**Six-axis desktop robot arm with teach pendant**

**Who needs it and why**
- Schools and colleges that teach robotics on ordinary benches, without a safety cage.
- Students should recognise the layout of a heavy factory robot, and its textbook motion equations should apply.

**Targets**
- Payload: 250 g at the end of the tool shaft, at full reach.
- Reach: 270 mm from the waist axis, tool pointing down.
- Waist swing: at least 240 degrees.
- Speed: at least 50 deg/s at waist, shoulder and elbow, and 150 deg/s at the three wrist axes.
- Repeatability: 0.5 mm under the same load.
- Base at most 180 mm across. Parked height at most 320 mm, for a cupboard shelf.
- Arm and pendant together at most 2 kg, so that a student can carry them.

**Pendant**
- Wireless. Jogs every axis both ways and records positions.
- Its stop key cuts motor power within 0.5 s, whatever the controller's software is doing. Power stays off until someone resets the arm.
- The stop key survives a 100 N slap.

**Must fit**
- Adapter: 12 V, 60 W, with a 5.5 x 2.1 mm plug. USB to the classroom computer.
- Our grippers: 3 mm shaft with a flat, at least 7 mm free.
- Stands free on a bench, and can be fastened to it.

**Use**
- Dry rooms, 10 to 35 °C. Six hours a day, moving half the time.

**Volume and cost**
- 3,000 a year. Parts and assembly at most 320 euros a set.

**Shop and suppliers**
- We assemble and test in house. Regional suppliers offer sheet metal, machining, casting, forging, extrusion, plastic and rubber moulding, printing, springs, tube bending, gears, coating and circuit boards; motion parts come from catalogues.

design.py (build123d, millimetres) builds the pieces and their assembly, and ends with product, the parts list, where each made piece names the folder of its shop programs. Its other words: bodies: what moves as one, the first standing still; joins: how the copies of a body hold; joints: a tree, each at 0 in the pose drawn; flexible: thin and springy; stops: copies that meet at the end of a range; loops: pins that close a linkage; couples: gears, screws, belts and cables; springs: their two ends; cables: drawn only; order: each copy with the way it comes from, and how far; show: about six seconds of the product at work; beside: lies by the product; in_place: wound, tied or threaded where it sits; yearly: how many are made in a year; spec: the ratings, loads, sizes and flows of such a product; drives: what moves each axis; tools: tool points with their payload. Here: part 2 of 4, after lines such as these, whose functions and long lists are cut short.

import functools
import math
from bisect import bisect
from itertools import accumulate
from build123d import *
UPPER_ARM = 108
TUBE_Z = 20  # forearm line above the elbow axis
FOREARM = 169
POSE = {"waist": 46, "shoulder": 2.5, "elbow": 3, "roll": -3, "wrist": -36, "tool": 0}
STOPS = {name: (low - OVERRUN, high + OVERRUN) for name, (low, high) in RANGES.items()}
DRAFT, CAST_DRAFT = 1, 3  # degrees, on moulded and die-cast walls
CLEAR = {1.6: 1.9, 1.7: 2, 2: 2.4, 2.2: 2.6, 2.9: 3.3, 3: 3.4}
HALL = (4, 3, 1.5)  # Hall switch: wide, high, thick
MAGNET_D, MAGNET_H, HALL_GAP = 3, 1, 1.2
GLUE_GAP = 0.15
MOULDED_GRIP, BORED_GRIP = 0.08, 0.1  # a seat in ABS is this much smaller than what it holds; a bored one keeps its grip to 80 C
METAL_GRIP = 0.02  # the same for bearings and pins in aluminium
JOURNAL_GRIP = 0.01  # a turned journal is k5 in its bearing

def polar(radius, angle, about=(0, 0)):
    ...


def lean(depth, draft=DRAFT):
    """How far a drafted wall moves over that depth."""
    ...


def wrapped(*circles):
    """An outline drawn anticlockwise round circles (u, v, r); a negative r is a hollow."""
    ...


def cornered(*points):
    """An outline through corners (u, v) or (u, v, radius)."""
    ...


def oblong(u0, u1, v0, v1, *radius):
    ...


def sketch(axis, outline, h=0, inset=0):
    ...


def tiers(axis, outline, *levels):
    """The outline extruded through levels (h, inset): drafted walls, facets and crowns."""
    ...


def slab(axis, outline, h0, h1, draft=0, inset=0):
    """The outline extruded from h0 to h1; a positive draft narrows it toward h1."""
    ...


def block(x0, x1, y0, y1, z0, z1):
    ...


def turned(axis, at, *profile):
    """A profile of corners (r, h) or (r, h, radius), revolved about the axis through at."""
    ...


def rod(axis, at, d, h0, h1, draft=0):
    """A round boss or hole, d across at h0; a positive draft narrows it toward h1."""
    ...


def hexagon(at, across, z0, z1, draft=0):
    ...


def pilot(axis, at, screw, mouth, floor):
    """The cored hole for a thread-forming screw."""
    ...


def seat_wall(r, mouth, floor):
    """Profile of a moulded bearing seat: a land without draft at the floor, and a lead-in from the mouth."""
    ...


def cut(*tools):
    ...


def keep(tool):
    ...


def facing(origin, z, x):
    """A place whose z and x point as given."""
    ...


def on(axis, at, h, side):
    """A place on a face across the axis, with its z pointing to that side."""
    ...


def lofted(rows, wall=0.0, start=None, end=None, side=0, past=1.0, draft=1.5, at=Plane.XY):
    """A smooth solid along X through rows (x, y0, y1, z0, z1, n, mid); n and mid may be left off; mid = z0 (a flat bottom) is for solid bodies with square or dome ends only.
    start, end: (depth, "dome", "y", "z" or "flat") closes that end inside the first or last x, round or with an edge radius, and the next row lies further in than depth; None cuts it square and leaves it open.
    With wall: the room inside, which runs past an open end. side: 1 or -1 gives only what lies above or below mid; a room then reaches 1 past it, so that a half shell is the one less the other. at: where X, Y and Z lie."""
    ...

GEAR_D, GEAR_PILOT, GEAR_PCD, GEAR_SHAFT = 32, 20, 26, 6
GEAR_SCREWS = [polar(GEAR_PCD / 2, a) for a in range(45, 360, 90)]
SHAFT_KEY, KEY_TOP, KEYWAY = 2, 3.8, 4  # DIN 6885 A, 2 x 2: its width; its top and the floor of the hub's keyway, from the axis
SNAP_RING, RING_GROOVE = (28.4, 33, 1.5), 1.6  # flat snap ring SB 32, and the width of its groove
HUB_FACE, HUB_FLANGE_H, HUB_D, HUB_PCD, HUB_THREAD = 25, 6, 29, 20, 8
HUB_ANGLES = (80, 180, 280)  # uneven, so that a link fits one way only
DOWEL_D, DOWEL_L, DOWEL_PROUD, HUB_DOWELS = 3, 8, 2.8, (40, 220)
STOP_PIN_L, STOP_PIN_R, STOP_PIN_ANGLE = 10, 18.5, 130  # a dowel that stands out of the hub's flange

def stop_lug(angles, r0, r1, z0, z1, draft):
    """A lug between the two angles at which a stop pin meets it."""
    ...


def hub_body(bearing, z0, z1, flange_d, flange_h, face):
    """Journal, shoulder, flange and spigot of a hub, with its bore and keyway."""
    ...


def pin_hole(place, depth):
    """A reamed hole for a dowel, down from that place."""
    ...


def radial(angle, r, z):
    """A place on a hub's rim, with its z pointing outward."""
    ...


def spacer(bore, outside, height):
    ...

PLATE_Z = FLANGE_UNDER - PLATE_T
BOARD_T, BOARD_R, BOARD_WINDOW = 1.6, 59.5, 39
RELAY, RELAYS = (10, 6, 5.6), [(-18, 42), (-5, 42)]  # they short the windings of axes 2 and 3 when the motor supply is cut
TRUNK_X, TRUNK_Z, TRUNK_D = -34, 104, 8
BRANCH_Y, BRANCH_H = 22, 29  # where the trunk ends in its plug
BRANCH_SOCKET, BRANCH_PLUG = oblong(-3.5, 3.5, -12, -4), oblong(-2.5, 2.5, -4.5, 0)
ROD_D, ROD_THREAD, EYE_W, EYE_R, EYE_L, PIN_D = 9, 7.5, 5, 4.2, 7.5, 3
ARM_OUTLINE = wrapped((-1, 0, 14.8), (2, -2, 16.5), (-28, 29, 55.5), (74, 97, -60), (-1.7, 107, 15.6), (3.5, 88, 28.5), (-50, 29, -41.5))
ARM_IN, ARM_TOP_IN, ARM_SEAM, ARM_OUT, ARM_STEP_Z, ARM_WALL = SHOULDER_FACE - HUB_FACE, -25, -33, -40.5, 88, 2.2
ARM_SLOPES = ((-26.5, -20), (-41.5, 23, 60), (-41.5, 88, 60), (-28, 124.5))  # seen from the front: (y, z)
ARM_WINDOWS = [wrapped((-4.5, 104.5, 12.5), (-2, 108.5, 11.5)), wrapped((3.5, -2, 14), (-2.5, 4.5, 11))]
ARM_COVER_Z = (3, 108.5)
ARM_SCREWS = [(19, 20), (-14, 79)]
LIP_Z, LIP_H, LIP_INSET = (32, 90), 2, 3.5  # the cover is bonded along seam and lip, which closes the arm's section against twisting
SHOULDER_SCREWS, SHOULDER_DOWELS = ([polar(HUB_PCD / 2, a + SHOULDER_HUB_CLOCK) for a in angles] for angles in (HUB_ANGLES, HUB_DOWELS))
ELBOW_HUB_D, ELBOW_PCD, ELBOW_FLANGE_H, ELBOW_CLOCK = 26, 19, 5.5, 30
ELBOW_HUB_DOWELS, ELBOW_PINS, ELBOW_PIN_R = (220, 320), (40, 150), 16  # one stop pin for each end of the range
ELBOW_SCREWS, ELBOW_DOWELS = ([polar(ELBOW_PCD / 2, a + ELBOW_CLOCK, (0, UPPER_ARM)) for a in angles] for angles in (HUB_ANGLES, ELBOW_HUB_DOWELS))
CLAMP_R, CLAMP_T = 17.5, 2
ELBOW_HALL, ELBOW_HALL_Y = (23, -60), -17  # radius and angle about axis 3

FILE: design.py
def clamp_plate(z, screws):
    """Spreads the load of three hub screws over the arm's web; its x and y are the arm's x and z."""
    with BuildPart() as plate:
        add(slab("z", ARM_OUTLINE, 0, CLAMP_T, inset=ARM_WALL + 0.5))
        keep(rod("z", (0, z), 2 * CLAMP_R, 0, CLAMP_T))
        cut(*[rod("z", p, CLEAR[3], 0, CLAMP_T) for p in screws])
    return plate.part


def make_shoulder_plate():
    return clamp_plate(0, SHOULDER_SCREWS)


def make_elbow_plate():
    return clamp_plate(UPPER_ARM, ELBOW_SCREWS)


def arm_cover_room():
    crown = tiers("y", ARM_OUTLINE, (ARM_SEAM + 1, 1.9), (ARM_SEAM - 0.6, 2), (ARM_OUT + 3.4, 5.6), (ARM_OUT + 2.5, 8), (ARM_OUT + 2, 13))
    return crown & Pos(0, 2.1, 0) * slab("x", cornered((0, -20), *ARM_SLOPES, (0, 124.5)), -40, 40)


def make_arm_cover():
    with BuildPart() as cover:
        add(tiers("y", ARM_OUTLINE, (ARM_SEAM, 0), (ARM_SEAM - 1.4, 0.15), (ARM_OUT + 1.7, 4.4), (ARM_OUT + 0.6, 7.6), (ARM_OUT, 13)))
        keep(slab("x", cornered((0, -20), *ARM_SLOPES, (0, 124.5)), -40, 40))
        keep(block(-40, 40, -50, 0, *ARM_COVER_Z))
        cut(arm_cover_room(), *[slab("y", window, -30, -45, -DRAFT) for window in ARM_WINDOWS])
        lip = tiers("y", ARM_OUTLINE, (ARM_SEAM + LIP_H, ARM_WALL + 0.25), (ARM_SEAM, ARM_WALL + 0.1), (ARM_SEAM, 1), (ARM_SEAM - 3, LIP_INSET))
        add((lip - slab("y", ARM_OUTLINE, ARM_SEAM + LIP_H, ARM_SEAM - 3, DRAFT, LIP_INSET)) & slab("y", oblong(-40, 40, *LIP_Z), ARM_SEAM - 4, ARM_SEAM + LIP_H, 3))
        add([rod("y", p, 4.6, ARM_SEAM, ARM_OUT + 1.6, -DRAFT) for p in ARM_SCREWS])
        cut(*[pilot("y", p, 2.2, ARM_SEAM, ARM_SEAM - 5.4) for p in ARM_SCREWS])
    return cover.part


# ---------------------------------------------------------------- Elbow
LOBE, LOBE_R, LOBE_Y0, LOBE_Y1 = (0, -9.5), 19.8, -13.5, 12
ELBOW_FACE, ELBOW_MOTOR_D, ELBOW_MOTOR_L, ELBOW_WEB = -6.5, 35, 26.5, 2.5
ELBOW_BEARING, ELBOW_SPACER, ELBOW_SEAT = (15, 21, 4), (18, 20.8, 2), -8  # a pair, set on its hub like those of axes 1 and 2
ELBOW_MOUTH = ELBOW_SEAT - 2 * ELBOW_BEARING[2] - ELBOW_SPACER[2]
ELBOW_SEAT_Z, ELBOW_MOUTH_Z, ELBOW_HUB_FACE = (ELBOW_FACE - y for y in (ELBOW_SEAT, ELBOW_MOUTH, ARM_TOP_IN))  # the same from the motor's face
RETAINER_T, RETAINER_SCREWS = 1, [(s * 15.2, -2) for s in (1, -1)]
ELBOW_LEAD_Y = 9.7  # the motor's socket
ELBOW_MOTOR_SCREWS = [polar(14, a, LOBE) for a in (-10, 190, 270)]
TUBE = (0, TUBE_Z)
SLEEVE_R, SLEEVE_X0, HOOD_X, HOOD_ROOT = 12.4, -22, 50.5, 27
HOOD_CUT = cornered((23.5, 5), (80, 5), (80, 37.5), (58.5, 37.5))
TUBE_BEARING, TUBE_BEARING_X = (15, 21, 4), 17
ELBOW_SEAT_D = TUBE_BEARING[1] - BORED_GRIP  # all three seats are bored with one head
CHEEK_X, CHEEK_Z = 17.5, 12.5
CAP_SCREWS = [(s * 14.2, 8) for s in (1, -1)]
BRIDGE = cornered((-22, 30), (27, 30), (15.5, 41, 1.5), (-9.5, 44.8, 1.5))
BRIDGE_W = 7.4
PLATE_PCD = 26.6
PLATE_SCREWS = [polar(PLATE_PCD / 2, a, TUBE) for a in (90, 180, 270)]
ROLL_HALL_X, ROLL_HALL_Y, OIL_HOLE_X = -9, -9.4, 42
ROLL_PIN_D, ROLL_PIN_L, ROLL_PIN_X, ROLL_PIN_R, ROLL_LUG_R = 2.5, 4, 11, 9, 7.75  # a pin in the tube meets a lug in the sleeve
GUARD_EDGE = cornered((-12, -15), (-17.5, -14), (-17.5, -11), (-15, -5), (-17, 0), (-16, 4), (-12, 4.5))
CAP_Y = 24.5


def motor_arch(inset=0):
    """Coring between the motor's pocket and the tube."""
    return slab("y", oblong(-10.8, 10.8, -5, 12, 1), ELBOW_FACE, LOBE_Y1 + 1, -0.6, inset) & slab("x", cornered((-10, -6), (14, -6), (14, 12.3), (4, 9.2), (-10, 8.9)), -13, 13, inset=inset)


def make_elbow_housing():
    seat = ELBOW_SEAT_D / 2
    with BuildPart() as housing:
        add(rod("x", TUBE, 2 * SLEEVE_R, SLEEVE_X0, HOOD_X))
        cut(slab("y", HOOD_CUT, -15, 15))
        add(turned("y", LOBE, (0, LOBE_Y0), (LOBE_R - 0.25, LOBE_Y0), (LOBE_R, 0), (LOBE_R - 0.2, LOBE_Y1), (0, LOBE_Y1)))
        add(tiers("y", oblong(-CHEEK_X, CHEEK_X, -3, CHEEK_Z, 1), (LOBE_Y0, 0.25), (0, 0), (LOBE_Y1, 0.2)))
        # Guide bridge for the harness
        add(tiers("y", BRIDGE, (-BRIDGE_W / 2, 0.1), (0, 0), (BRIDGE_W / 2, 0.1)))
        sleeve = rod("x", TUBE, 2 * SLEEVE_R, -30, 30)
        window = cornered((-20, 26.5), (25, 26.5), (14, 37.6, 1), (-8.2, 41, 1))
        cut(tiers("y", window, (-5, -0.1), (0, 0), (5, -0.1)) - sleeve)
        groove = slab("y", BRIDGE, -1, 1, inset=1.2) - slab("y", window, -1, 1, inset=-1.1) - block(-30, 30, -1, 1, 20, 33) - block(-9.4, -8.4, -1, 1, 33, 50)
        cut(*[Pos(0, s * (BRIDGE_W / 2 + 0.2), 0) * groove for s in (1, -1)])
        # Right side: guard, sunk face, bearing boss, collar and sensor post
        add(rod("y", LOBE, 2 * LOBE_R - 0.5, LOBE_Y0 + 0.5, -19, DRAFT) & slab("x", GUARD_EDGE, 10, 25))
        cut(rod("y", LOBE, 2 * LOBE_R - 4.2, ELBOW_FACE - ELBOW_WEB, -20, -2))
        add(rod("y", (0, 0), 26, ELBOW_FACE - 0.5, ELBOW_MOUTH, DRAFT))
        add((rod("y", (0, 0), 36.6, -9, -15.5, DRAFT) - rod("y", (0, 0), 33, -9, -15.5, -DRAFT)) & slab("y", oblong(-11, 11, CHEEK_Z - 1, 25), -9, -16, DRAFT))
        add(Rot(0, -ELBOW_HALL[1], 0) * slab("y", oblong(ELBOW_HALL[0] - 1.9, ELBOW_HALL[0] + 1.9, -2.4, 2.4), ELBOW_FACE - 1, ELBOW_HALL_Y, DRAFT))
        add([rod("x", p, 4.8, SLEEVE_X0, SLEEVE_X0 + 7.2) for p in PLATE_SCREWS])
        add(slab("y", oblong(SLEEVE_X0, SLEEVE_X0 + 7.2, TUBE_Z - 2.4, TUBE_Z + 2.4), -10, -PLATE_PCD / 2))
        # Bosses for the bearings' retainer, and the lug that the hub's stop pins meet
        add([slab("y", wrapped((x, z, 2.4), (0.7 * x, 0.7 * z, 2.2)), ELBOW_FACE - 1, ELBOW_MOUTH, DRAFT) for x, z in RETAINER_SCREWS])
        stops = (ELBOW_PINS[1] + ELBOW_CLOCK + STOPS["elbow"][1], ELBOW_PINS[0] + ELBOW_CLOCK + STOPS["elbow"][0] + 360)
        add([on("y", (0, 0), ELBOW_FACE, -1) * stop_lug(stops, r, ELBOW_PIN_R + 0.2, 1, z, 0.6) for r, z in ((12, ELBOW_MOUTH_Z), (ELBOW_HUB_D / 2 + 0.3, ELBOW_HUB_FACE - 1))])
        # Motor pocket, bearing seats and the bore for the tube
        cut(rod("y", LOBE, ELBOW_MOTOR_D + 0.3, ELBOW_FACE, LOBE_Y1 + 1, -0.6), motor_arch())
        cut(*[rod("y", p, CLEAR[3], -13, 0) for p in ELBOW_MOTOR_SCREWS], *[pilot("y", p, 1.7, ELBOW_MOUTH, ELBOW_MOUTH + 6.2) for p in RETAINER_SCREWS])
        cut(turned("y", (0, 0), (0, ELBOW_FACE), (8.8, ELBOW_FACE), (9.2, ELBOW_SEAT), (seat, ELBOW_SEAT), (seat, ELBOW_MOUTH + 0.4), (seat + 0.4, ELBOW_MOUTH), (0, ELBOW_MOUTH)))
        rear, front = SLEEVE_X0 + TUBE_BEARING[2], TUBE_BEARING_X + TUBE_BEARING[2]
        cut(turned("x", TUBE, (0, SLEEVE_X0), (seat + 0.4, SLEEVE_X0), (seat, SLEEVE_X0 + 0.4), (seat, rear), (9.3, rear), (9.1, 0), (9.3, TUBE_BEARING_X), (seat, TUBE_BEARING_X), (seat, front), (seat + 0.34, HOOD_X), (0, HOOD_X)))
        cut(*[pilot("x", p, 2.2, SLEEVE_X0, SLEEVE_X0 + 6.1) for p in PLATE_SCREWS])
        cut(*[pilot("y", p, 2.2, LOBE_Y1, 5.5) for p in CAP_SCREWS], *[slab("y", oblong(x - 1.4, x + 1.4, z - 2.8, z + 1.6, 1.2), 4, LOBE_Y0 - 1, -0.6) for x, z in CAP_SCREWS])
        add(slab("x", oblong(-10, -8.2, TUBE_Z - 3.4, TUBE_Z + 3.4), 0, rear + 1, 0.6))  # pad under the roll sensor
        pin_angle = math.degrees(math.asin(ROLL_PIN_D / 2 / ROLL_PIN_R))
        lug_half = lean(ROLL_PIN_R, (360 - STOPS["roll"][1] + STOPS["roll"][0]) / 2 - pin_angle)
        add(Pos(0, *TUBE) * Rot(sum(STOPS["roll"]) / 2 + 180, 0, 0) * slab("x", oblong(ROLL_LUG_R - 0.1, 10, -lug_half, lug_half), 0, ROLL_PIN_X + 3, 0.6))
        cut(slab("y", oblong(ROLL_HALL_X - 4, ROLL_HALL_X + 4, TUBE_Z - 2.1, TUBE_Z + 2.1), ROLL_HALL_Y, -14))  # roll sensor
        cut(slab("y", oblong(ROLL_HALL_X, HOOD_ROOT - 1, TUBE_Z - 0.4, TUBE_Z + 0.4), -12, -14), rod("z", (OIL_HOLE_X, 0), 2, TUBE_Z + 8, TUBE_Z + 14))
        cut(slab("y", oblong(-22, -16, LOBE[1] - 3.4, LOBE[1] + 3.4), ELBOW_LEAD_Y - 2, 13, -2))  # for the motor's socket
    return housing.part


def make_elbow_hub():  # along z from the motor's face
    middle = ELBOW_HUB_FACE - ELBOW_FLANGE_H / 2
    with BuildPart() as hub:
        hub_body(ELBOW_BEARING, ELBOW_SEAT_Z, ELBOW_MOUTH_Z, ELBOW_HUB_D, ELBOW_FLANGE_H, ELBOW_HUB_FACE)
        cut(*[rod("z", polar(ELBOW_PCD / 2, a), 3, 0, 30) for a in HUB_ANGLES], rod("x", (0, middle), 3, 0, 20))  # all M3
        cut(*[rod("z", polar(ELBOW_PCD / 2, a), DOWEL_D - METAL_GRIP, 0, 30) for a in ELBOW_HUB_DOWELS])
        cut(*[pin_hole(radial(a, ELBOW_HUB_D / 2, middle), ELBOW_HUB_D / 2 + STOP_PIN_L - ELBOW_PIN_R + 0.6) for a in ELBOW_PINS])
    return hub.part


def make_elbow_spacer():
    return spacer(*ELBOW_SPACER)


def make_elbow_retainer():  # its x and y are the elbow's x and z
    ring = (0, 0, ELBOW_HUB_D / 2 - 0.2)
    with BuildPart() as retainer:
        add(slab("z", wrapped((*RETAINER_SCREWS[0], 2.4), ring, (*RETAINER_SCREWS[1], 2.4), ring), 0, RETAINER_T))
        cut(rod("z", (0, 0), 18.6, 0, RETAINER_T), *[rod("z", p, CLEAR[1.7], 0, RETAINER_T) for p in RETAINER_SCREWS])
    return retainer.part


def belt_centres(teeth, big, small):
    """Distance between two pulleys under an endless belt of 2 mm pitch."""
    r1, r2, c = big / math.pi, small / math.pi, 30
    for _ in range(20):
        a = math.asin((r1 - r2) / c)
        c = (2 * teeth - r1 * (math.pi + 2 * a) - r2 * (math.pi - 2 * a)) / (2 * math.cos(a))
    return c


ROLL_BELT = (53, 32, 16)  # teeth of belt, tube pulley and motor pulley
ROLL_MOTOR = (belt_centres(*ROLL_BELT), TUBE_Z)
ROLL_MOTOR_D, ROLL_MOTOR_L, ROLL_LEAD_X = 25, 24, -7.5
ROLL_MOTOR_SCREWS = [(ROLL_MOTOR[0] + s * 8.5, TUBE_Z) for s in (1, -1)]
POD_R, POD_X, POD_WALL = 14.7, 5, 1.5
OVAL = wrapped((*TUBE, 17.1), (*ROLL_MOTOR, POD_R))
ROLL_PLATE_T = 2.5
ROLL_PLATE_X = SLEEVE_X0 - ROLL_PLATE_T
BELT_COVER_X = SLEEVE_X0 - 13
POD = wrapped((*ROLL_MOTOR, POD_R), (15.2, 33.2, 2.2), (15.2, 18, 2.2))
POD_SCREWS = [(16.6, 31.6), (16, 7.6)]


def cap_room():
    return turned("y", LOBE, (0, LOBE_Y1 - 1), (LOBE_R - 1.85, LOBE_Y1 - 1), (LOBE_R - 2.1, CAP_Y - 1.6), (0, CAP_Y - 1.6))


def make_elbow_cap():
    with BuildPart() as cap:
        add(turned("y", LOBE, (0, LOBE_Y1), (LOBE_R - 0.3, LOBE_Y1), (LOBE_R - 0.55, CAP_Y, 0.8), (0, CAP_Y)))
        add(slab("y", cornered((-16.8, -3), (16.8, -3), (16.8, 12.2, 3), (-16.8, 12.2, 3)), LOBE_Y1, LOBE_Y1 + 1.8))
        cut(cap_room(), rod("x", ROLL_MOTOR, 2 * POD_R + 0.6, -25, 25), *[rod("y", p, CLEAR[2.2], 0, 20) for p in CAP_SCREWS])
        slot = slab("y", oblong(9, 16, -0.5, 0.5), 20, 26)
        cut(*[Pos(LOBE[0], 0, LOBE[1]) * Rot(0, a, 0) * slot for a in range(-30, 211, 30)])
    return cap.part


def make_roll_plate():  # flat in xy; in the elbow its x is y and its y is z
    with BuildPart() as plate:
        add(slab("z", OVAL, 0, ROLL_PLATE_T))
        cut(rod("z", TUBE, 19, -1, 4), rod("z", ROLL_MOTOR, 7.6, -1, 4))
        cut(*[rod("z", p, CLEAR[2.2], -1, 4) for p in PLATE_SCREWS + POD_SCREWS + ROLL_MOTOR_SCREWS])  # the motor can shift 0.3 to tension the belt
    return plate.part


def pod_room():
    return slab("x", POD, SLEEVE_X0 - 1, POD_X - POD_WALL, 0.6, POD_WALL - 0.1)


def pod_notch():  # for the motor's socket
    return slab("x", oblong(ROLL_MOTOR[0] - 3.9, ROLL_MOTOR[0] + 3.9, 30, 40), SLEEVE_X0 - 1, ROLL_LEAD_X + 3.5, DRAFT)


def make_roll_motor_cover():
    with BuildPart() as pod:
        add(tiers("x", POD, (SLEEVE_X0, 0), (POD_X - 1, 0.3), (POD_X, 1.2)))
        add(slab("x", wrapped((*POD_SCREWS[1], 2.4), (19.6, 11.2, 3)), SLEEVE_X0, SLEEVE_X0 + 5, DRAFT))
        cut(pod_room())
        add(slab("x", cornered((14, 29.7), (18.5, 29.7, 1.9), (18.5, 34.3), (14, 34.3, 1.4)), SLEEVE_X0, POD_X - 1.4, -0.6))
        cut(*[pilot("x", p, 2.2, SLEEVE_X0, SLEEVE_X0 + 7) for p in POD_SCREWS])
        slot = slab("x", oblong(7, 12.5, -0.5, 0.5), POD_X - 3, POD_X + 1)
        cut(*[Pos(0, *ROLL_MOTOR) * Rot(a, 0, 0) * slot for a in range(-135, 91, 45)])
        cut(pod_notch())
    return pod.part


def belt_cover_room():
    return tiers("x", OVAL, (ROLL_PLATE_X + 1, 1.45), (BELT_COVER_X + 2.6, 1.65), (BELT_COVER_X + 1.5, 2.7))


def make_roll_belt_cover():
    with BuildPart() as cover:
        add(tiers("x", OVAL, (ROLL_PLATE_X, 0), (BELT_COVER_X + 2, 0.2), (BELT_COVER_X + 0.6, 0.8), (BELT_COVER_X, 2.2)))
        cut(belt_cover_room())
        add([rod("x", p, 6.8, ROLL_PLATE_X, BELT_COVER_X + 1, -DRAFT) for p in POD_SCREWS])
        cut(*[rod("x", p, 4.5, ROLL_PLATE_X - 2.2, BELT_COVER_X - 1, -0.6) for p in POD_SCREWS], *[rod("x", p, CLEAR[2.2], -40, -20) for p in POD_SCREWS])
        cut(rod("x", TUBE, 11, -40, -30))  # the wrist harness enters the tube here
    return cover.part


# ---------------------------------------------------------------- Forearm and wrist: x = 0 is the wrist centre
TUBE_D, TUBE_BORE, TUBE_END = 16, 11, -43
PULLEY_W, BELT_W, PULLEY_FLANGE, PULLEY_LEAD_IN = 5.6, 4, 0.5, 0.3
ROLL_PULLEY_X = ROLL_PLATE_X - 0.6  # the pulley's front face, in the elbow
TUBE_CLIP_X = ROLL_PULLEY_X - PULLEY_W
TUBE_TAIL = TUBE_CLIP_X - 2.2
TUBE_FLAT, TUBE_FLAT_END, TUBE_POCKET = 6.8, SLEEVE_X0 - 0.5, (MAGNET_D + 0.1, MAGNET_H + 0.15)
CLIP_GROOVE = (14.3, 1.1)  # DIN 471 for a shaft of 15
TUBE_RELIEF, TUBE_TAIL_D, PULLEY_GRIP = 14.8, 14.98, 0.03  # the front bearing slides over both, and the pulley is pressed on the tail
PEG_X, PEG_D = -50, 3.5
ROOT_X, ROOT_R, FORK_GAP, FORK_WALL = -55.5, 12.5, 9.8, 1.6
WRIST_BELT = (47, 20, 16)
WRIST_MOTOR_X, WRIST_FACE, WRIST_MOTOR_D, WRIST_MOTOR_L = -belt_centres(*WRIST_BELT), -12, 16, 25
WRIST_MOTOR_SCREWS = [(WRIST_MOTOR_X + s * 5.5, 0) for s in (1, -1)]
# The motor hangs on a plate that spreads its heat. The plate slides to tension the belt, and its three screws lie clear of belt and pulleys
SLIDE_T, SLIDE_TRAVEL, SLIDE_END = 1.5, 0.4, -8
SLIDE_SCREWS = [polar(10.1, a, (WRIST_MOTOR_X, 0)) for a in (-51, 0, 51)]
WRIST_BEARING = (5, 10, 4)
CHEEK = wrapped((-28, 0, 11.6), (0.6, 0, 13))
CHEEK_Y, COVER_Y = -15, -23.5
WRIST_PULLEY_Y = CHEEK_Y - 0.7
COVER_SCREWS = [(-17.5, 9.1), (-17.5, -9.1), (10.2, 0)]
FORK_SCREWS = [(x, s * z) for x, z in ((-49, 9.9), (-38.3, 7.6)) for s in (1, -1)]
NOSE = cornered((-70, -16), (-33.5, -16), (-17.5, -6.5, 5), (-17.5, 6.5, 5), (-33.5, 16), (-70, 16))
WRIST_HALL_X, WRIST_HOME = -8.5, 25
LINER, LINER_T = cornered((-16.5, -11.2, 1), (11, -11.4, 11), (11, 11.4, 11), (-16.5, 11.2, 1)), 1
ACROSS = Plane(origin=(0, 0, 0), x_dir=(1, 0, 0), z_dir=(0, 1, 0))
# Rows: x, half height, reach to the side, fullness
LEFT_ROWS = [(ROOT_X, ROOT_R, ROOT_R, 2), (-50, 12.6, 13.2, 2.1), (-43, 12.7, 15.3, 2.6), (-35, 12.8, 17.4, 3.2), (-25, 12.8, 18.4, 3.8), (-13, 13, 19.7, 4.2), (12.8, 13.3, 20.1, 4.5)]
RIGHT_ROWS = [(ROOT_X, ROOT_R, ROOT_R, 2), (-50, 12.6, 13, 2.1), (-43, 12.7, 14, 2.5), (-35, 12.8, 14.4, 2.8), (-25, 12.8, 14.4, 3), (-16, 12.8, 14.4, 3)]


@functools.cache
def fork_skin(side, wall=0):
    rows = [(x, -h, h, -w, w, n, 0) for x, h, w, n in (LEFT_ROWS if side > 0 else RIGHT_ROWS)]
    return lofted(rows, wall, end=(13.3, "z") if side > 0 else None, side=side, at=ACROSS)


def fork_gap(side):
    return block(-40, 30, -side, side * FORK_GAP, -20, 20) - slab("y", NOSE, -side, side * (FORK_GAP + 1), -DRAFT)


def screw_well(at, inset=0):
    """Room for a fork screw's head; beside the tube it runs out to the skin."""
    x, z = at
    return slab("y", wrapped((x, z, 1.7), (x, z * (1.5 if x < TUBE_END else 1.01), 1.7)), 4 + inset, 22, -0.6, inset)


def fork_root(side):
    """Inside of a fork half: two saddles that clamp the tube, the peg that keys it, and the screw bosses."""
    within = fork_skin(side, FORK_WALL / 2) & block(-70, 0, 0, side * 30, -20, 20)
    ribs = [slab("y", oblong(x0, x1, -14, 14), side * 16, 0, 0.6) for x0, x1 in ((ROOT_X - 0.5, ROOT_X + 2.2), (TUBE_END - 2.8, TUBE_END - 0.8))]
    bosses = [rod("y", p, 5.2 if side > 0 else 4, 0, side * 18, -1.2) for p in FORK_SCREWS]
    add([feature & within for feature in ribs + bosses])
    cut(rod("x", (0, 0), TUBE_D - MOULDED_GRIP, ROOT_X - 1, TUBE_END + 0.3), slab("z", cornered((ROOT_X - 1, 0), (ROOT_X, 0), (ROOT_X + lean(15, 0.6), side * 15), (ROOT_X - 1, side * 15)), -15, 15))
    add(rod("y", (PEG_X, 0), PEG_D - 0.04, side * (TUBE_BORE / 2 + 0.4), side * 12.2, -0.6))
    for p in FORK_SCREWS:
        cut(*([screw_well(p), rod("y", p, CLEAR[1.7], 4.5, -1, -0.6)] if side > 0 else [pilot("y", p, 1.7, 0, -4.8)]))


def left_fork_room():
    wall = slab("y", NOSE, -2, 22, -DRAFT, -0.3) - slab("y", NOSE, -2, 22, 0.6, 1.3)
    return fork_skin(1, FORK_WALL) - wall


def make_left_fork():
    with BuildPart() as fork:
        add(fork_skin(1))
        cut(fork_gap(1))
        cut(*left_fork_room().solids())
        fork_root(1)
        within = fork_skin(1, FORK_WALL / 2)
        add(rod("y", (0, 0), 12.9, FORK_GAP, 22, -2) & within)
        add(slab("y", oblong(WRIST_HALL_X - 1.5, WRIST_HALL_X + 4, -1.8, 1.8), FORK_GAP + HALL[2] + 0.2, 22, -0.6) & within)
        r, depth = WRIST_BEARING[1] / 2, FORK_GAP + WRIST_BEARING[2]
        cut(turned("y", (0, 0), (0, FORK_GAP), *seat_wall(r, FORK_GAP, depth), (r - 0.7, depth), (r - 0.9, 18.4), (0, 18.4)))
        cut(slab("y", oblong(-23, -16, -7.4, -4), -1, 15.4, DRAFT))  # leads of the tool motor and the sensor
        cut(slab("y", LINER, FORK_GAP - 0.5, FORK_GAP + LINER_T, DRAFT, -0.12) - rod("y", (0, 0), 14, 5, 15))
    return fork.part


def make_cheek_liner():
    with BuildPart() as liner:
        add(slab("y", LINER, FORK_GAP, FORK_GAP + LINER_T))
        cut(rod("y", (0, 0), 13.4, 5, 15), slab("y", oblong(WRIST_HALL_X - 1.7, 0, -2.2, 2.2), 5, 15))
    return liner.part


def wrist_motor_room(inset=0):
    r = WRIST_MOTOR_D / 2 + 0.1
    return slab("y", wrapped((WRIST_MOTOR_X - SLIDE_TRAVEL, 0, r), (WRIST_MOTOR_X + SLIDE_TRAVEL, 0, r)), WRIST_FACE, 1, -0.6, inset)


def right_fork_room():
    return (fork_skin(-1, FORK_WALL) & slab("y", NOSE, 2, WRIST_FACE, 0.6, 1.3)) - slab("y", CHEEK, WRIST_FACE + FORK_WALL, CHEEK_Y, -DRAFT, 0.2)


def make_right_fork():
    with BuildPart() as fork:
        add(fork_skin(-1))
        add(slab("y", CHEEK, CHEEK_Y, 0, -DRAFT))
        cut(fork_gap(-1))
        cut(right_fork_room())
        # Belt side: the motor's plate slides on the floor of the pocket, over three bosses in the nose
        cut(slab("y", CHEEK, CHEEK_Y - 1, WRIST_FACE, DRAFT, FORK_WALL - 0.1))
        add([rod("y", p, 4.4, WRIST_FACE + 1, WRIST_FACE + 6, DRAFT) & slab("y", NOSE, 2, WRIST_FACE, inset=0.5) for p in SLIDE_SCREWS])
        cut(wrist_motor_room(), *[pilot("y", p, 1.7, WRIST_FACE, WRIST_FACE + 5.6) for p in SLIDE_SCREWS])
        add([rod("y", p, 4, -FORK_GAP - 1, CHEEK_Y, DRAFT) for p in COVER_SCREWS] + [rod("y", (0, 0), 13, -FORK_GAP - 1, CHEEK_Y, DRAFT)])
        fork_root(-1)
        r, depth = WRIST_BEARING[1] / 2, -FORK_GAP - WRIST_BEARING[2]
        cut(turned("y", (0, 0), (0, -FORK_GAP), *seat_wall(r, -FORK_GAP, depth), (r - 0.7, depth), (r - 0.8, -16), (0, -16)))
        cut(*[pilot("y", p, 1.7, CHEEK_Y - 0.5, -FORK_GAP - 1) for p in COVER_SCREWS])
    return fork.part


def make_wrist_plate():  # its x and y are the fork's x and z
    x, z = SLIDE_SCREWS[-1]
    half = ((WRIST_MOTOR_X - 8, 4.4, 5), (WRIST_MOTOR_X - 2.5, 9.4, 5), (x + 2.4, z + 2.2, 1.5), (x + 2.6, 6.2, 1), (SLIDE_END, 6.2, 2))
    with BuildPart() as plate:
        add(slab("z", cornered(*half, *[(u, -v, r) for u, v, r in half[::-1]]), 0, SLIDE_T))
        cut(rod("z", (WRIST_MOTOR_X, 0), 5.2, 0, SLIDE_T), *[rod("z", p, 2.2, 0, SLIDE_T) for p in WRIST_MOTOR_SCREWS])
        cut(*[slab("z", wrapped((u - SLIDE_TRAVEL, v, CLEAR[1.7] / 2), (u + SLIDE_TRAVEL, v, CLEAR[1.7] / 2)), 0, SLIDE_T) for u, v in SLIDE_SCREWS])
    return plate.part


def wrist_cover_room():
    return tiers("y", CHEEK, (CHEEK_Y + 1, 1.35), (-19, 1.5), (COVER_Y + 1.5, 4.3))


def make_wrist_cover():
    with BuildPart() as cover:
        add(tiers("y", CHEEK, (CHEEK_Y, 0), (-18.8, 0.1), (-20, 0.6), (COVER_Y + 0.5, 3.3), (COVER_Y, 4.8)))
        cut(wrist_cover_room())
        within = tiers("y", CHEEK, (CHEEK_Y, 0.7), (-19.3, 0.9), (COVER_Y + 0.8, 4))
        add([rod("y", p, 5, CHEEK_Y, COVER_Y, -DRAFT) & within for p in COVER_SCREWS])
        add(rod("y", (0, 0), 7, WRIST_PULLEY_Y - PULLEY_W - 0.3, COVER_Y + 1, -DRAFT))  # keeps the pulley on its axle
        cut(*[rod("y", p, 3.4, -19.3, -25, -DRAFT) for p in COVER_SCREWS], *[rod("y", p, CLEAR[1.7], -14, -20) for p in COVER_SCREWS])
    return cover.part


def make_forearm_tube():  # along z; z = 0 lies over the elbow axis. Flat, magnet and stop pin lie on the fork's left, so that roll homes at -180 degrees
    journal, shoulder, end, r = (TUBE_BEARING[0] + JOURNAL_GRIP) / 2, TUBE_BEARING_X + TUBE_BEARING[2], FOREARM + TUBE_END, TUBE_D / 2
    tail, relief, rear = TUBE_TAIL_D / 2, TUBE_RELIEF / 2, SLEEVE_X0 + TUBE_BEARING[2]
    with BuildPart() as tube:
        add(turned("z", (0, 0), (TUBE_BORE / 2, TUBE_TAIL), (tail - 0.4, TUBE_TAIL), (tail, TUBE_TAIL + 0.4), (tail, TUBE_FLAT_END), (journal, SLEEVE_X0), (journal, rear), (relief, rear + 1),
                   (relief, TUBE_BEARING_X - 1), (journal, TUBE_BEARING_X), (journal, shoulder), (r, shoulder), (r, end - 0.4), (r - 0.4, end), (TUBE_BORE / 2, end)))
        cut(rod("x", (0, ROLL_PIN_X), ROLL_PIN_D - METAL_GRIP, -10, 0))
        cut(rod("z", (0, 0), 20, TUBE_CLIP_X - CLIP_GROOVE[1], TUBE_CLIP_X) - rod("z", (0, 0), CLIP_GROOVE[0], TUBE_CLIP_X - 2, TUBE_CLIP_X + 1))
        cut(block(-10, -TUBE_FLAT, -6, 6, TUBE_TAIL - 1, TUBE_FLAT_END))  # flat for the pulley
        cut(rod("x", (0, FOREARM + PEG_X), PEG_D, -10, 10), rod("x", (0, ROLL_HALL_X), TUBE_POCKET[0], -10, TUBE_POCKET[1] - relief))
    return tube.part


COLLAR_L, COLLAR_BORE = 6.5, TUBE_D + 0.1
COLLAR = ((ROOT_R + 0.2, 0), (ROOT_R + 0.2, 2.2), (10.3, 4.6), (9.8, COLLAR_L))


def make_fork_collar():  # along z, from the fork toward the elbow
    with BuildPart() as collar:
        add(turned("z", (0, 0), (COLLAR_BORE / 2, 0), *COLLAR, (COLLAR_BORE / 2, COLLAR_L)))
    return collar.part


BODY_Y, BODY_X, BODY_Z0, BODY_Z1, BODY_SLEEVE_Z = 8.9, 11, -10, 2.5, 10.3
BODY_OUTLINE = oblong(-BODY_X, BODY_X, -BODY_Y, BODY_Y, 7)
TOOL_FACE, TOOL_SHAFT_L = BODY_Z0 + 1.4, 10
TOOL_SCREWS = [(s * 4.5, 0) for s in (1, -1)]
TOOL_LEAD_Z = 4.4  # the motor's socket
AXLE_FLAT = 2
WRIST_MAGNET, WRIST_MAGNET_Y = polar(-WRIST_HALL_X, 180 + WRIST_HOME), FORK_GAP - 0.4


def make_wrist_body():
    axle = WRIST_BEARING[0] + 0.04
    with BuildPart() as body:
        add(tiers("z", BODY_OUTLINE, (BODY_Z0, 0.9), (BODY_Z0 + 0.7, 0.2), (0, 0), (BODY_Z1, 0.1), (BODY_Z1 + 2, 1.2)))
        add(rod("z", (0, 0), 2 * BODY_Y - 0.1, 0, BODY_SLEEVE_Z, 0.6))
        add([rod("y", (0, 0), 6.4, s * 8, s * (FORK_GAP - 0.15)) for s in (1, -1)])
        add(rod("y", WRIST_MAGNET, 5.2, 3, WRIST_MAGNET_Y, 0.6))
        for end in (FORK_GAP + WRIST_BEARING[2], WRIST_PULLEY_Y - PULLEY_W):
            side = math.copysign(1, end)
            add(turned("y", (0, 0), (0, side * 8), (axle / 2, side * 8), (axle / 2, end - side * 0.4), (axle / 2 - 0.4, end), (0, end)))
        cut(block(-4, 4, -25, WRIST_PULLEY_Y, AXLE_FLAT, 4))
        cut(turned("z", (0, 0), (0, TOOL_FACE), (7.4, TOOL_FACE), (7.6, 0.5), (7.7, BODY_SLEEVE_Z + 1), (0, BODY_SLEEVE_Z + 1)))
        cut(rod("z", (0, 0), 4.2, -12, 0), *[rod("z", p, CLEAR[1.6], -12, 0) for p in TOOL_SCREWS])
        cut(slab("z", oblong(-12, -6, -3.2, 3.2), TOOL_LEAD_Z - 1.7, BODY_SLEEVE_Z + 1, -DRAFT))
        cut(rod("y", WRIST_MAGNET, MAGNET_D + GLUE_GAP, WRIST_MAGNET_Y - MAGNET_H, 12))
    return body.part


# ---------------------------------------------------------------- Pendant: origin in the middle of the screen, z out of it
PENDANT_TILT, PENDANT_SOLE, PENDANT_SEAM, PENDANT_WALL = 70, -57, -7, 2
PENDANT_BACK, GRIP_BACK = -20, -36
PENDANT = Pos(155, -53, -PENDANT_SOLE * math.sin(math.radians(PENDANT_TILT)) - PENDANT_SEAM * math.cos(math.radians(PENDANT_TILT))) * Rot(0, 0, -10.6) * Rot(PENDANT_TILT, 0, 0)
PENDANT_OUTLINE = cornered((-69, PENDANT_SOLE, 8), (-32, PENDANT_SOLE, 5), (-26.6, -51.6, 5), (26.6, -51.6, 5), (32, PENDANT_SOLE, 5), (71.3, PENDANT_SOLE, 8), (71.8, -27.5, 6), (67.3, -17, 6),
                           (67.3, 17, 6), (76.8, 38, 5), (61.5, 56.8, 6), (34, 56.8, 6), (21.3, 42.6, 6), (-31.4, 42.6, 5), (-37.2, 49.2, 5), (-60.7, 49.2, 5), (-69.8, 31.5, 6), (-62, 15.5, 6), (-62, -18.5, 6), (-69.3, -28.5, 6))
SCREEN_W, SCREEN_H = 60, 45
DISPLAY = (68, 50, 3.4)  # 2.8 inch module
JOG_KEYS = [(x, 18.6 - 10.5 * row) for row in range(6) for x in (40.8, 53.4)]
ARROWS = (-45.3, -33.3)
KEYS = JOG_KEYS + [polar(10.4, a, ARROWS) for a in range(0, 360, 90)] + [(-17.8, ARROWS[1]), (-3.4, ARROWS[1]), (-45.2, 18.1)]
RECORD_KEY, STOP_KEY = (-49.3, 32.1), (48.4, 37)
ALL_KEYS = [*KEYS, RECORD_KEY, STOP_KEY]
PLUNGER_D, KEY_GRIP, KEY_TRAVEL, KEY_PLAY = 3.5, 0.05, 0.3, 0.4
KEY_D, RECORD_D, STOP_D = 6.8, 10.6, 19
STOP_GUIDE_R = STOP_D / 2 + 1.3
SWITCH_H, KEYBOARD_Z, KEYBOARD_TOP = 7, -7.9, 37.4
KEYBOARD = cornered((-53.5, -48, 2), (-30, -48, 2), (-30, -44, 1), (60.5, -44, 2), (60.5, 48.5, 6), (39, 48.5, 4), (29, KEYBOARD_TOP, 2), (-55.5, KEYBOARD_TOP, 2), (-55.5, -22, 2), (-61.5, -27, 2), (-61.5, -40, 2))
KEYBOARD_SCREWS = [(-46, -6), (-26, -41), (32, -39), (34, 31), (-38.4, 25.3), (47.1, 2.85)]
PENDANT_SCREWS = [(-60.5, -50.5), (62, -50), (66, 37), (-61.5, 31.5)]
GRIPS = [oblong(-67, -33, PENDANT_SOLE, -24, 12), oblong(34, 68, PENDANT_SOLE, -24, 12)]
CELL, CELL_AT = (51.5, 34, 5), (0, -25)
CHARGE_PORT_X, CELL_SOCKET = 14, (-40, -20)
FLEX_SLOT = (25.3, -10)  # the display's tail passes the board, and is plugged in on its back


def pendant_front_room():
    return tiers("z", PENDANT_OUTLINE, (PENDANT_SEAM - 1, PENDANT_WALL - 0.1), (-3, PENDANT_WALL + 0.1), (-PENDANT_WALL, PENDANT_WALL + 1))

def make_pendant_front():
    with BuildPart() as front:
        add(tiers("z", PENDANT_OUTLINE, (PENDANT_SEAM, 0), (-2.6, 0.15), (-1.1, 0.9), (0, 2.9)))
        arms = [(*polar(r, a + turn, ARROWS), radius) for a in range(0, 360, 90) for r, turn, radius in ((19.3, -10, 3), (19.3, 10, 3), (9.6, 45, 3))]
        add(slab("z", cornered(*arms), -0.1, 0.6, 30))
        add(rod("z", RECORD_KEY, 17, -0.1, 0.6, 30))
        cut(pendant_front_room())
        cut(slab("z", cornered((-34.5, 45), (-29.5, 36, 2), (20.5, 36, 2), (29, 45)), -0.6, 0.5, -45))
        cut(tiers("z", oblong(-SCREEN_W / 2, SCREEN_W / 2, -SCREEN_H / 2, SCREEN_H / 2), (-3, 0), (-1, 0), (0.1, -2.2)))
        for p, d in [(p, KEY_D) for p in KEYS] + [(RECORD_KEY, RECORD_D), (STOP_KEY, STOP_D)]:
            cut(turned("z", p, (0, -3), (d / 2 + KEY_PLAY, -3), (d / 2 + KEY_PLAY, -0.6), (d / 2 + 1, 0.1), (d / 2 + 1, 1), (0, 1)))
        # A frame for the display, and bosses for the board and the rear shell
        frame = oblong(-DISPLAY[0] / 2, DISPLAY[0] / 2, -DISPLAY[1] / 2, DISPLAY[1] / 2)
        add(slab("z", frame, -1.5, -4.5, inset=-1.3) - slab("z", frame, 0, -5, inset=-0.2))
        add([rod("z", p, 4.4, KEYBOARD_Z, -1.5, -DRAFT) for p in KEYBOARD_SCREWS] + [rod("z", p, 4.4, PENDANT_SEAM - 1, -1.5, -DRAFT) for p in PENDANT_SCREWS])
        cut(*[pilot("z", p, 2.2, -8.1, -1.6) for p in KEYBOARD_SCREWS + PENDANT_SCREWS])
        add(turned("z", STOP_KEY, (STOP_GUIDE_R, -1.5), (STOP_GUIDE_R + 1.3, -1.5), (STOP_GUIDE_R + 1.2, PENDANT_SEAM), (STOP_GUIDE_R + 0.06, PENDANT_SEAM)))  # guides the stop key
    return front.part


def pendant_rear_body(wall=0):
    """The rear shell's outside, or its room. Its walls lean so that the pendant stands on its grips."""
    slope, top = 90 - PENDANT_TILT, PENDANT_SEAM + bool(wall)
    inset = wall / math.cos(math.radians(slope)) - lean(top - PENDANT_SEAM, slope)
    return slab("z", PENDANT_OUTLINE, top, PENDANT_BACK + wall, slope, inset).fuse(*[slab("z", grip, top, GRIP_BACK + wall, slope, inset) for grip in GRIPS]).clean()


def charge_port():  # passes a USB Type-C overmould of 12.35 x 6.5
    return slab("z", oblong(CHARGE_PORT_X - 6.5, CHARGE_PORT_X + 6.5, 35, 45), -14.9, PENDANT_SEAM + 1, -3.5)


def make_pendant_rear():
    with BuildPart() as rear:
        add(pendant_rear_body())
        cut(pendant_rear_body(PENDANT_WALL))
        for p in PENDANT_SCREWS:
            add(rod("z", p, 7.4, PENDANT_SEAM, GRIP_BACK, -DRAFT) & pendant_rear_body(0.8))
            cut(rod("z", p, 4.6, PENDANT_SEAM - 2.6, GRIP_BACK - 1, -0.6), rod("z", p, CLEAR[2.2], -12, -5), rod("z", p, 4.6, PENDANT_SEAM - 1, -5))
        cut(charge_port())
        floor, top = PENDANT_BACK + PENDANT_WALL - 0.5, KEYBOARD_Z - BOARD_T - 0.05
        add(turned("z", STOP_KEY, (7.2, floor), (8.6, floor), (8.5, top), (7.3, top)))  # backs the board under the stop key
    return rear.part


def key_cap(d, top, skirt=None):
    """A cap pressed on the plunger of its switch, and kept in by a flange that stays clear of the shell. The flange may run down to a skirt."""
    r, switch = d / 2, KEYBOARD_Z + SWITCH_H
    grip, roof, flange = (PLUNGER_D - KEY_GRIP) / 2, top - 1.6, -PENDANT_WALL - KEY_PLAY
    foot = flange - 1
    hem = skirt or foot
    hollow = [(r - 1.1, hem), (r - 1.3, roof), (2.9, roof), (2.8, foot)] if d > KEY_D else []
    with BuildPart() as key:
        add(turned("z", (0, 0), (0, top), (r - 0.1, top - 0.2, 0.7), (r, flange), (r + 1, flange), (r + 1 + lean(foot - hem, 0.8), hem), *hollow, (grip + 0.3, foot), (grip, foot + 0.5), (grip, switch), (1.2, switch), (1.15, roof), (0, roof)))
    return key.part


def make_key():
    return key_cap(KEY_D, 1.5)


def make_record_key():
    return key_cap(RECORD_D, 2)


def make_stop_key():  # its skirt lands on the board at the end of the switch's travel, and takes a blow
    return key_cap(STOP_D, 3, KEYBOARD_Z + KEY_TRAVEL + 0.02)


def make_pendant_board():
    with BuildPart() as board:
        add(slab("z", KEYBOARD, 0, BOARD_T))
        cut(*[rod("z", p, 2.5, -1, 3) for p in KEYBOARD_SCREWS])
        cut(Pos(*FLEX_SLOT) * slab("z", wrapped((0, -3.5, 1), (0, 3.5, 1)), -1, 3))
    return board.part


# ---------------------------------------------------------------- Bought units. A motor's face is z = 0, its shaft points up and its flat looks along x.
MOTOR_SQUARE, MOTOR_CORNER = 35.2, 3.4
WAIST_MOTOR, SHOULDER_MOTOR_L = (27, 3, 22), (28.5, 4, 33.5)  # gearhead, adapter and motor lengths
PH_SOCKET, SH_SOCKET, PLUG_PROUD = (9.9, 4.5, 6), (6, 2.9, 4.3), 2  # JST PH and SH, four ways: wide, thick, deep
# Each motor's socket, in the motor's coordinates, opening along z
SHOULDER_LEAD = on("x", (0, 4.2 - sum(SHOULDER_MOTOR_L)), -MOTOR_SQUARE / 2, -1)
ELBOW_LEAD = on("x", (LOBE[1], ELBOW_FACE - ELBOW_LEAD_Y), -ELBOW_MOTOR_D / 2, -1)
ROLL_LEAD = facing((2, -POD_R - 1.9, SLEEVE_X0 - ROLL_LEAD_X), (-1, 0, 0), (0, 0, 1))  # on a stalk, just above the cover
WRIST_LEAD = on("x", (0, 0.1 - WRIST_MOTOR_L - SH_SOCKET[1] / 2), -4.5, 1)
TOOL_LEAD = on("x", (0, TOOL_FACE - TOOL_LEAD_Z), -7.5, -1)


def plug_body(size, inset=0):
    """A plug with the rib that keys it."""
    w, t, deep = size[0] / 2 - 0.5, size[1] / 2 - 0.4, size[2]
    return slab("z", cornered((-w, -t), (w, -t), (w, t - 0.5), (0.8, t - 0.5), (0.8, t), (-0.8, t), (-0.8, t - 0.5), (-w, t - 0.5)), 1, deep + PLUG_PROUD, inset=inset)


def lead_socket(place, size):
    add(place * block(-size[0] / 2, size[0] / 2, -size[1] / 2, size[1] / 2, -0.7, size[2]))
    cut(place * plug_body(size, 0.01))


def lead_plug(size):
    with BuildPart() as plug:
        add(plug_body(size))
    return plug.part


def square_motor(gear, adapter, length, lead=None):
    """35 mm hybrid stepper with a 32 mm planetary gearhead."""
    half, front, back = MOTOR_SQUARE / 2, -gear - adapter, -gear - adapter - length
    frame = lambda c, h=half: cornered(*[tuple(Vector(h, s * (h - c)).rotate(Axis.Z, a))[:2] for a in range(0, 360, 90) for s in (-1, 1)])
    with BuildPart() as case:
        add(turned("z", (0, 0), (0, 2), (GEAR_PILOT / 2, 2), (GEAR_PILOT / 2, 0), (GEAR_D / 2, 0), (GEAR_D / 2, 3 - gear), (GEAR_D / 2 - 0.6, 2.5 - gear), (GEAR_D / 2 - 0.6, -gear), (0, -gear)))
        for z0, z1 in ((-gear, front), (front, front - 7), (back + 8.5, back)):  # adapter and end bells
            add(tiers("z", frame(MOTOR_CORNER), (z0, 0.4), (z0 - 0.4, 0), (z1 + 0.4, 0), (z1, 0.4)))
        add(slab("z", frame(5.6, half - 0.15), front - 6, back + 8))  # laminations
        cut(rod("z", (0, 0), GEAR_SHAFT + 0.04, -8, 3), *[rod("z", p, 3, -5, 1) for p in GEAR_SCREWS])
        cut(rod("z", (0, 0), 9, back, back + 1.5) - rod("z", (0, 0), 5, back + 0.4, back + 2))
        for p in [(sx * 13, sy * 13) for sx in (1, -1) for sy in (1, -1)]:  # tie screws
            cut(rod("z", p, 6, back, back + 2.5) - rod("z", p, 5.2, back + 0.4, back + 3), hexagon(p, 2, back, back + 1.8))
        if lead:
            lead_socket(lead, PH_SOCKET)
    return case.part


def flat_shaft(d, inside, length, flat, flat_l):
    with BuildPart() as shaft:
        add(turned("z", (0, 0), (0, -inside), (d / 2, -inside), (d / 2, length - 0.3), (d / 2 - 0.3, length), (0, length)))
        cut(block(flat, d, -d, d, length - flat_l, length + 1))
    return shaft.part


def keyed_shaft(inside, length, key_l):
    """A gearbox's output shaft, with the parallel key that it is sold with."""
    r, end = SHAFT_KEY / 2, length - 1
    with BuildPart() as shaft:
        add(turned("z", (0, 0), (0, -inside), (GEAR_SHAFT / 2, -inside), (GEAR_SHAFT / 2, length - 0.3), (GEAR_SHAFT / 2 - 0.3, length), (0, length)))
        add(slab("x", wrapped((0, end - key_l + r, r), (0, end - r, r)), 0, KEY_TOP))
    return shaft.part


def can_motor(d, length, at, bush, shaft, holes, thread, lead):
    """Can stepper with its gearbox; at is the can's middle."""
    with BuildPart() as case:
        add(turned("z", at, (0, 0), (d / 2, 0), (d / 2, -length * 0.5), (d / 2 - 0.3, -length * 0.5 - 0.3), (d / 2, -length * 0.5 - 0.6), (d / 2, -length, 0.9), (0, -length)))
        add(rod("z", (0, 0), bush, 0, 1.2))
        cut(rod("z", (0, 0), shaft + 0.04, -6, 3), *[rod("z", p, thread, -4, 1) for p in holes])
        lead_socket(lead, SH_SOCKET)
    return case.part


def make_waist_motor():
    return square_motor(*WAIST_MOTOR)


def make_shoulder_motor():
    return square_motor(*SHOULDER_MOTOR_L, SHOULDER_LEAD)


def make_gearhead_shaft():
    return keyed_shaft(8, HUB_FACE, 18)


def make_elbow_motor():
    return can_motor(ELBOW_MOTOR_D, ELBOW_MOTOR_L, LOBE, 10, GEAR_SHAFT, ELBOW_MOTOR_SCREWS, 3, ELBOW_LEAD)


def make_elbow_motor_shaft():
    return keyed_shaft(6, ELBOW_HUB_FACE, 14)


ROLL_HOLES = [(y - ROLL_MOTOR[0], 0) for y, _ in ROLL_MOTOR_SCREWS]
WRIST_HOLES = [(x - WRIST_MOTOR_X, 0) for x, _ in WRIST_MOTOR_SCREWS]
SMALL_SHAFT, SMALL_FLAT = 3, 1
WRIST_SHAFT_L = 9  # ends inside its pulley, clear of the belt cover
BOND_PLAY = 0.04  # the motor pulleys slide on and are bonded, since a small gearbox bears no pressing


def make_roll_motor():
    with BuildPart() as case:
        add(can_motor(ROLL_MOTOR_D, ROLL_MOTOR_L, (0, 0), 7, SMALL_SHAFT, ROLL_HOLES, 2, ROLL_LEAD))
        add(ROLL_LEAD * block(-SH_SOCKET[0] / 2, SH_SOCKET[0] / 2, SH_SOCKET[1] / 2, 4.6, -0.7, SH_SOCKET[2]))
    return case.part


def make_wrist_motor():
    return can_motor(WRIST_MOTOR_D, WRIST_MOTOR_L, (0, 0), 5, SMALL_SHAFT, WRIST_HOLES, 2, WRIST_LEAD)


def make_small_shaft():
    return flat_shaft(SMALL_SHAFT, 6, TOOL_SHAFT_L, SMALL_FLAT, 7.5)


def make_wrist_motor_shaft():
    return flat_shaft(SMALL_SHAFT, 6, WRIST_SHAFT_L, SMALL_FLAT, 6.5)


def make_tool_motor():
    with BuildPart() as case:
        add(slab("z", oblong(-6, 6, -5, 5, 1.8), 0, -9))
        add(turned("z", (0, 0), (0, -9), (7.5, -9), (7.5, -20.5, 0.5), (2.5, -20.5), (2.5, -21.2), (0, -21.2)))
        add(rod("z", (0, 0), 4, 0, 0.7))
        cut(rod("z", (0, 0), SMALL_SHAFT + 0.04, -6, 3), *[rod("z", p, 1.6, -2.5, 1) for p in TOOL_SCREWS])
        lead_socket(TOOL_LEAD, SH_SOCKET)
    return case.part


def ring(bore, outside, width, edge=0.2):
    with BuildPart() as part:
        add(turned("z", (0, 0), (bore / 2, 0), (outside / 2 - edge, 0), (outside / 2, edge), (outside / 2, width - edge), (outside / 2 - edge, width), (bore / 2, width)))
    return part.part


def inner_ring(bore, outside, width):
    return ring(bore, bore + 0.32 * (outside - bore), width, 0.05)


def outer_ring(bore, outside, width):
    return ring(bore + 0.32 * (outside - bore) + 0.2, outside, width)


# Toothed belts of 2 mm pitch. A belt runs round pulley 1 at the origin and pulley 2 on +x; angles are those of the pulleys' flats.
BELT_BACK, BELT_LAND, BELT_TOOTH = 0.376, 0.254, ((0.2, 0.68), (0.45, 0.45), (0.6, 0))


def belt_layout(teeth, big, small, angle):
    """Radii, slant of the runs, where the first tooth lies along the belt, and the angle that pulley 2 then has."""
    r1, r2, c = big / math.pi, small / math.pi, belt_centres(teeth, big, small)
    slant = math.asin((r1 - r2) / c)
    first = ((math.pi / 2 - slant - math.radians(angle)) * r1) % 2
    return r1, r2, c, slant, first, math.degrees(math.pi / 2 - slant - (first - c * math.cos(slant)) % 2 / r2)


def belt(teeth, big, small, angle):
    r1, r2, c, slant, first, _ = belt_layout(teeth, big, small, angle)
    run, top = c * math.cos(slant), math.pi / 2 - slant

    def point(s, h):
        s %= 2 * teeth
        for centre, r, start, wrap in ((c, r2, top, 2 * top), (0, r1, -top, math.tau - 2 * top)):
            if s < run + r * wrap:
                t, back = start - max(s - run, 0) / r, max(run - s, 0)
                return centre + (r + h) * math.cos(t) - back * math.sin(t), (r + h) * math.sin(t) + back * math.cos(t), -BELT_W / 2
            s -= run + r * wrap

    tooth = [(-u, depth) for u, depth in BELT_TOOTH[::-1]] + list(BELT_TOOTH)
    inside = Wire.make_polygon([point(first + 2 * k + u, -BELT_LAND - depth) for k in range(teeth) for u, depth in tooth])
    with BuildPart() as loop:
        extrude(Face(sketch("z", wrapped((0, 0, r1 + BELT_BACK), (c, 0, r2 + BELT_BACK)), -BELT_W / 2).outer_wire(), [inside]), BELT_W, dir=(0, 0, 1))
    return loop.part


def pulley(teeth, bore, flat, hub=None, flanged=True):
    """Pulley with a D bore, from z = 0 up; a hub (d, length) with a chamfered mouth stands below."""
    r = teeth / math.pi - BELT_LAND
    with BuildPart() as wheel:
        with BuildSketch():
            Circle(r)
            with PolarLocations(r, teeth):
                Polygon((0.3, -0.68), (0.3, 0.68), (-0.5, 0.55), (-0.76, 0.25), (-0.76, -0.25), (-0.5, -0.55), align=None, mode=Mode.SUBTRACT)
        extrude(amount=PULLEY_W)
        if flanged:
            add([rod("z", (0, 0), 2 * r + 2.2, z, z + PULLEY_FLANGE) for z in (0, PULLEY_W - PULLEY_FLANGE)])
        if hub:
            add(rod("z", (0, 0), hub[0], 0, -hub[1]))
            cut(rod("z", (0, 0), bore + 2 * PULLEY_LEAD_IN, -hub[1], PULLEY_LEAD_IN - hub[1], 45))
        cut(rod("z", (0, 0), bore, -10, 10) - block(flat, 20, -20, 20, 0, 11))
    return wheel.part


ROLL_ANGLE, WRIST_ANGLE = -POSE["roll"], -90 - POSE["wrist"]


def make_roll_belt():
    return belt(*ROLL_BELT, ROLL_ANGLE)


def make_wrist_belt():
    return belt(*WRIST_BELT, WRIST_ANGLE)


def make_motor_pulley():
    return pulley(ROLL_BELT[2], SMALL_SHAFT + BOND_PLAY, SMALL_FLAT + BOND_PLAY / 2)


def make_tube_pulley():  # no flanges, so that it turns clear of the plate's screws; the motor's pulley guides the belt
    return pulley(ROLL_BELT[1], TUBE_TAIL_D - PULLEY_GRIP, TUBE_FLAT, (16.8, SLEEVE_X0 - ROLL_PULLEY_X), flanged=False)


def make_wrist_pulley():
    return pulley(WRIST_BELT[1], WRIST_BEARING[0], AXLE_FLAT)


def make_tube_circlip():  # DIN 471, 15 x 1
    with BuildPart() as clip:
        with BuildSketch():
            with Locations((0, 0.44)):
                Circle(8.91)
            with Locations((-3.35, -4.3), (3.35, -4.3)):
                Rectangle(3.4, 10.75, align=(Align.CENTER, Align.MAX))
            Circle(10.75, mode=Mode.INTERSECT)
            Circle(7.15, mode=Mode.SUBTRACT)
            Rectangle(3.3, 14, align=(Align.CENTER, Align.MAX), mode=Mode.SUBTRACT)
            with Locations((-3.35, -8.4), (3.35, -8.4)):
                Circle(0.85, mode=Mode.SUBTRACT)
        extrude(amount=1)
    return clip.part


def make_snap_ring():
    with BuildPart() as clip:
        add(rod("z", (0, 0), SNAP_RING[1], 0, SNAP_RING[2]))
        cut(rod("z", (0, 0), SNAP_RING[0], 0, SNAP_RING[2]), block(0, 20, -2, 2, 0, SNAP_RING[2]))
    return clip.part


def dowel(d, length):  # ISO 2338
    r, edge = d / 2, d / 10
    with BuildPart() as pin:
        add(turned("z", (0, 0), (0, 0), (r - edge, 0), (r, edge), (r, length - edge), (r - edge, length), (0, length)))
    return pin.part


HEADS = {"ISO4762": {2: (3.8, 2, 1.5), 3: (5.5, 3, 2.5)}, "ISO7380": {3: (5.7, 1.65, 2)}, "ISO7045": {1.6: (3.2, 1.3, 1), 2: (4, 1.6, 1.3)}, "TAPPING": {1.7: (3.2, 1.41, 1), 2.2: (4.2, 1.83, 1.3), 2.9: (5.5, 2.41, 1.8)}}


@functools.cache
def screw(kind, d, length):
    across, high, socket = HEADS[kind][d]
    tip = [(0.1 * d, -length), (d / 2, 0.8 * d - length)] if kind == "TAPPING" else [(0.38 * d, -length), (d / 2, 0.12 * d - length)]
    head = {"ISO4762": [(across / 2, high, 0.1 * d)], "ISO7380": [(across / 2, 0.25), (0.45 * across, 0.7), (0.23 * across, high)]}.get(kind, [(across / 2, 0.58 * high), (0.33 * across, high)])
    with BuildPart() as part:
        add(turned("z", (0, 0), (0, -length), *tip, (d / 2, 0), (across / 2, 0), *head, (0, high)))
        cut(hexagon((0, 0), socket, 0.45 * high, high + 1))
    return part.part


@functools.cache
def set_screw(d, length):
    with BuildPart() as part:
        add(turned("z", (0, 0), (0, -length), (0.38 * d, -length), (d / 2, 0.12 * d - length), (d / 2, 0), (0, 0)))
        cut(hexagon((0, 0), d / 2, -0.6 * d, 1))
    return part.part


def disc(d, z0, z1, bore=0):
    with BuildPart() as part:
        add(rod("z", (0, 0), d, z0, z1))
        if bore:
            cut(rod("z", (0, 0), bore, z0, z1))
    return part.part


def make_balancer_pin():  # ISO 8742, 3 x 10: the ridges of its middle third hold in the rod's eye, and its ends turn in the clevis
    r = PIN_D / 2
    with BuildPart() as pin:
        add(turned("z", (0, 0), (0, -5), (r - 0.3, -5), (r, -4.6), (r, 4.6), (r - 0.3, 5), (0, 5)))
        add([rod("z", polar(r - 0.2, a + side), 0.48, -1.65, 1.65) for a in range(0, 360, 120) for side in (-17, 17)])
        cut(*[rod("z", polar(r + 0.1, a), 0.6, -1.65, 1.65) for a in range(0, 360, 120)])
    return pin.part


def make_cable_tie():  # 2.5 x 100, drawn round the trunk along z, with its head toward +x
    r = TRUNK_D / 2
    with BuildPart() as tie:
        add([rod("z", (0, 0), TRUNK_D + 2, -1.25, 1.25), slab("z", oblong(r + 0.2, r + 3.8, -2.5, 2.5, 0.4), -2.35, 2.35)])
        cut(rod("z", (0, 0), TRUNK_D, -3, 3))
    return tie.part


def make_branch_connector():  # Hirose DF11, 26 ways: plug and socket, mated along y and standing on their ends
    with BuildPart() as pair:
        add([slab("z", BRANCH_PLUG, 0.5, BRANCH_H - 0.5), slab("z", BRANCH_SOCKET, 0, BRANCH_H)])
    return pair.part


INLINE_L = 7.5


def make_sensor_connector():  # JST ACH, three ways: keyed plug and socket, mated along z
    with BuildPart() as pair:
        add([block(-2.7, 2.7, -0.95, 0.95, 0, 5.5), block(-2.1, 2.1, -0.7, 0.7, 5.5, INLINE_L)])
    return pair.part


def make_foot():
    with BuildPart() as foot:
        add(turned("z", (0, 0), (0, 0), (5, 0), (4.2, -PLATE_Z), (0, -PLATE_Z)))
    return foot.part


def make_hall_switch():
    with BuildPart() as switch:
        Box(*HALL, align=(Align.CENTER, Align.CENTER, Align.MIN))
    return switch.part


def make_relay():
    with BuildPart() as relay:
        Box(*RELAY, align=(Align.CENTER, Align.CENTER, Align.MIN))
    return relay.part
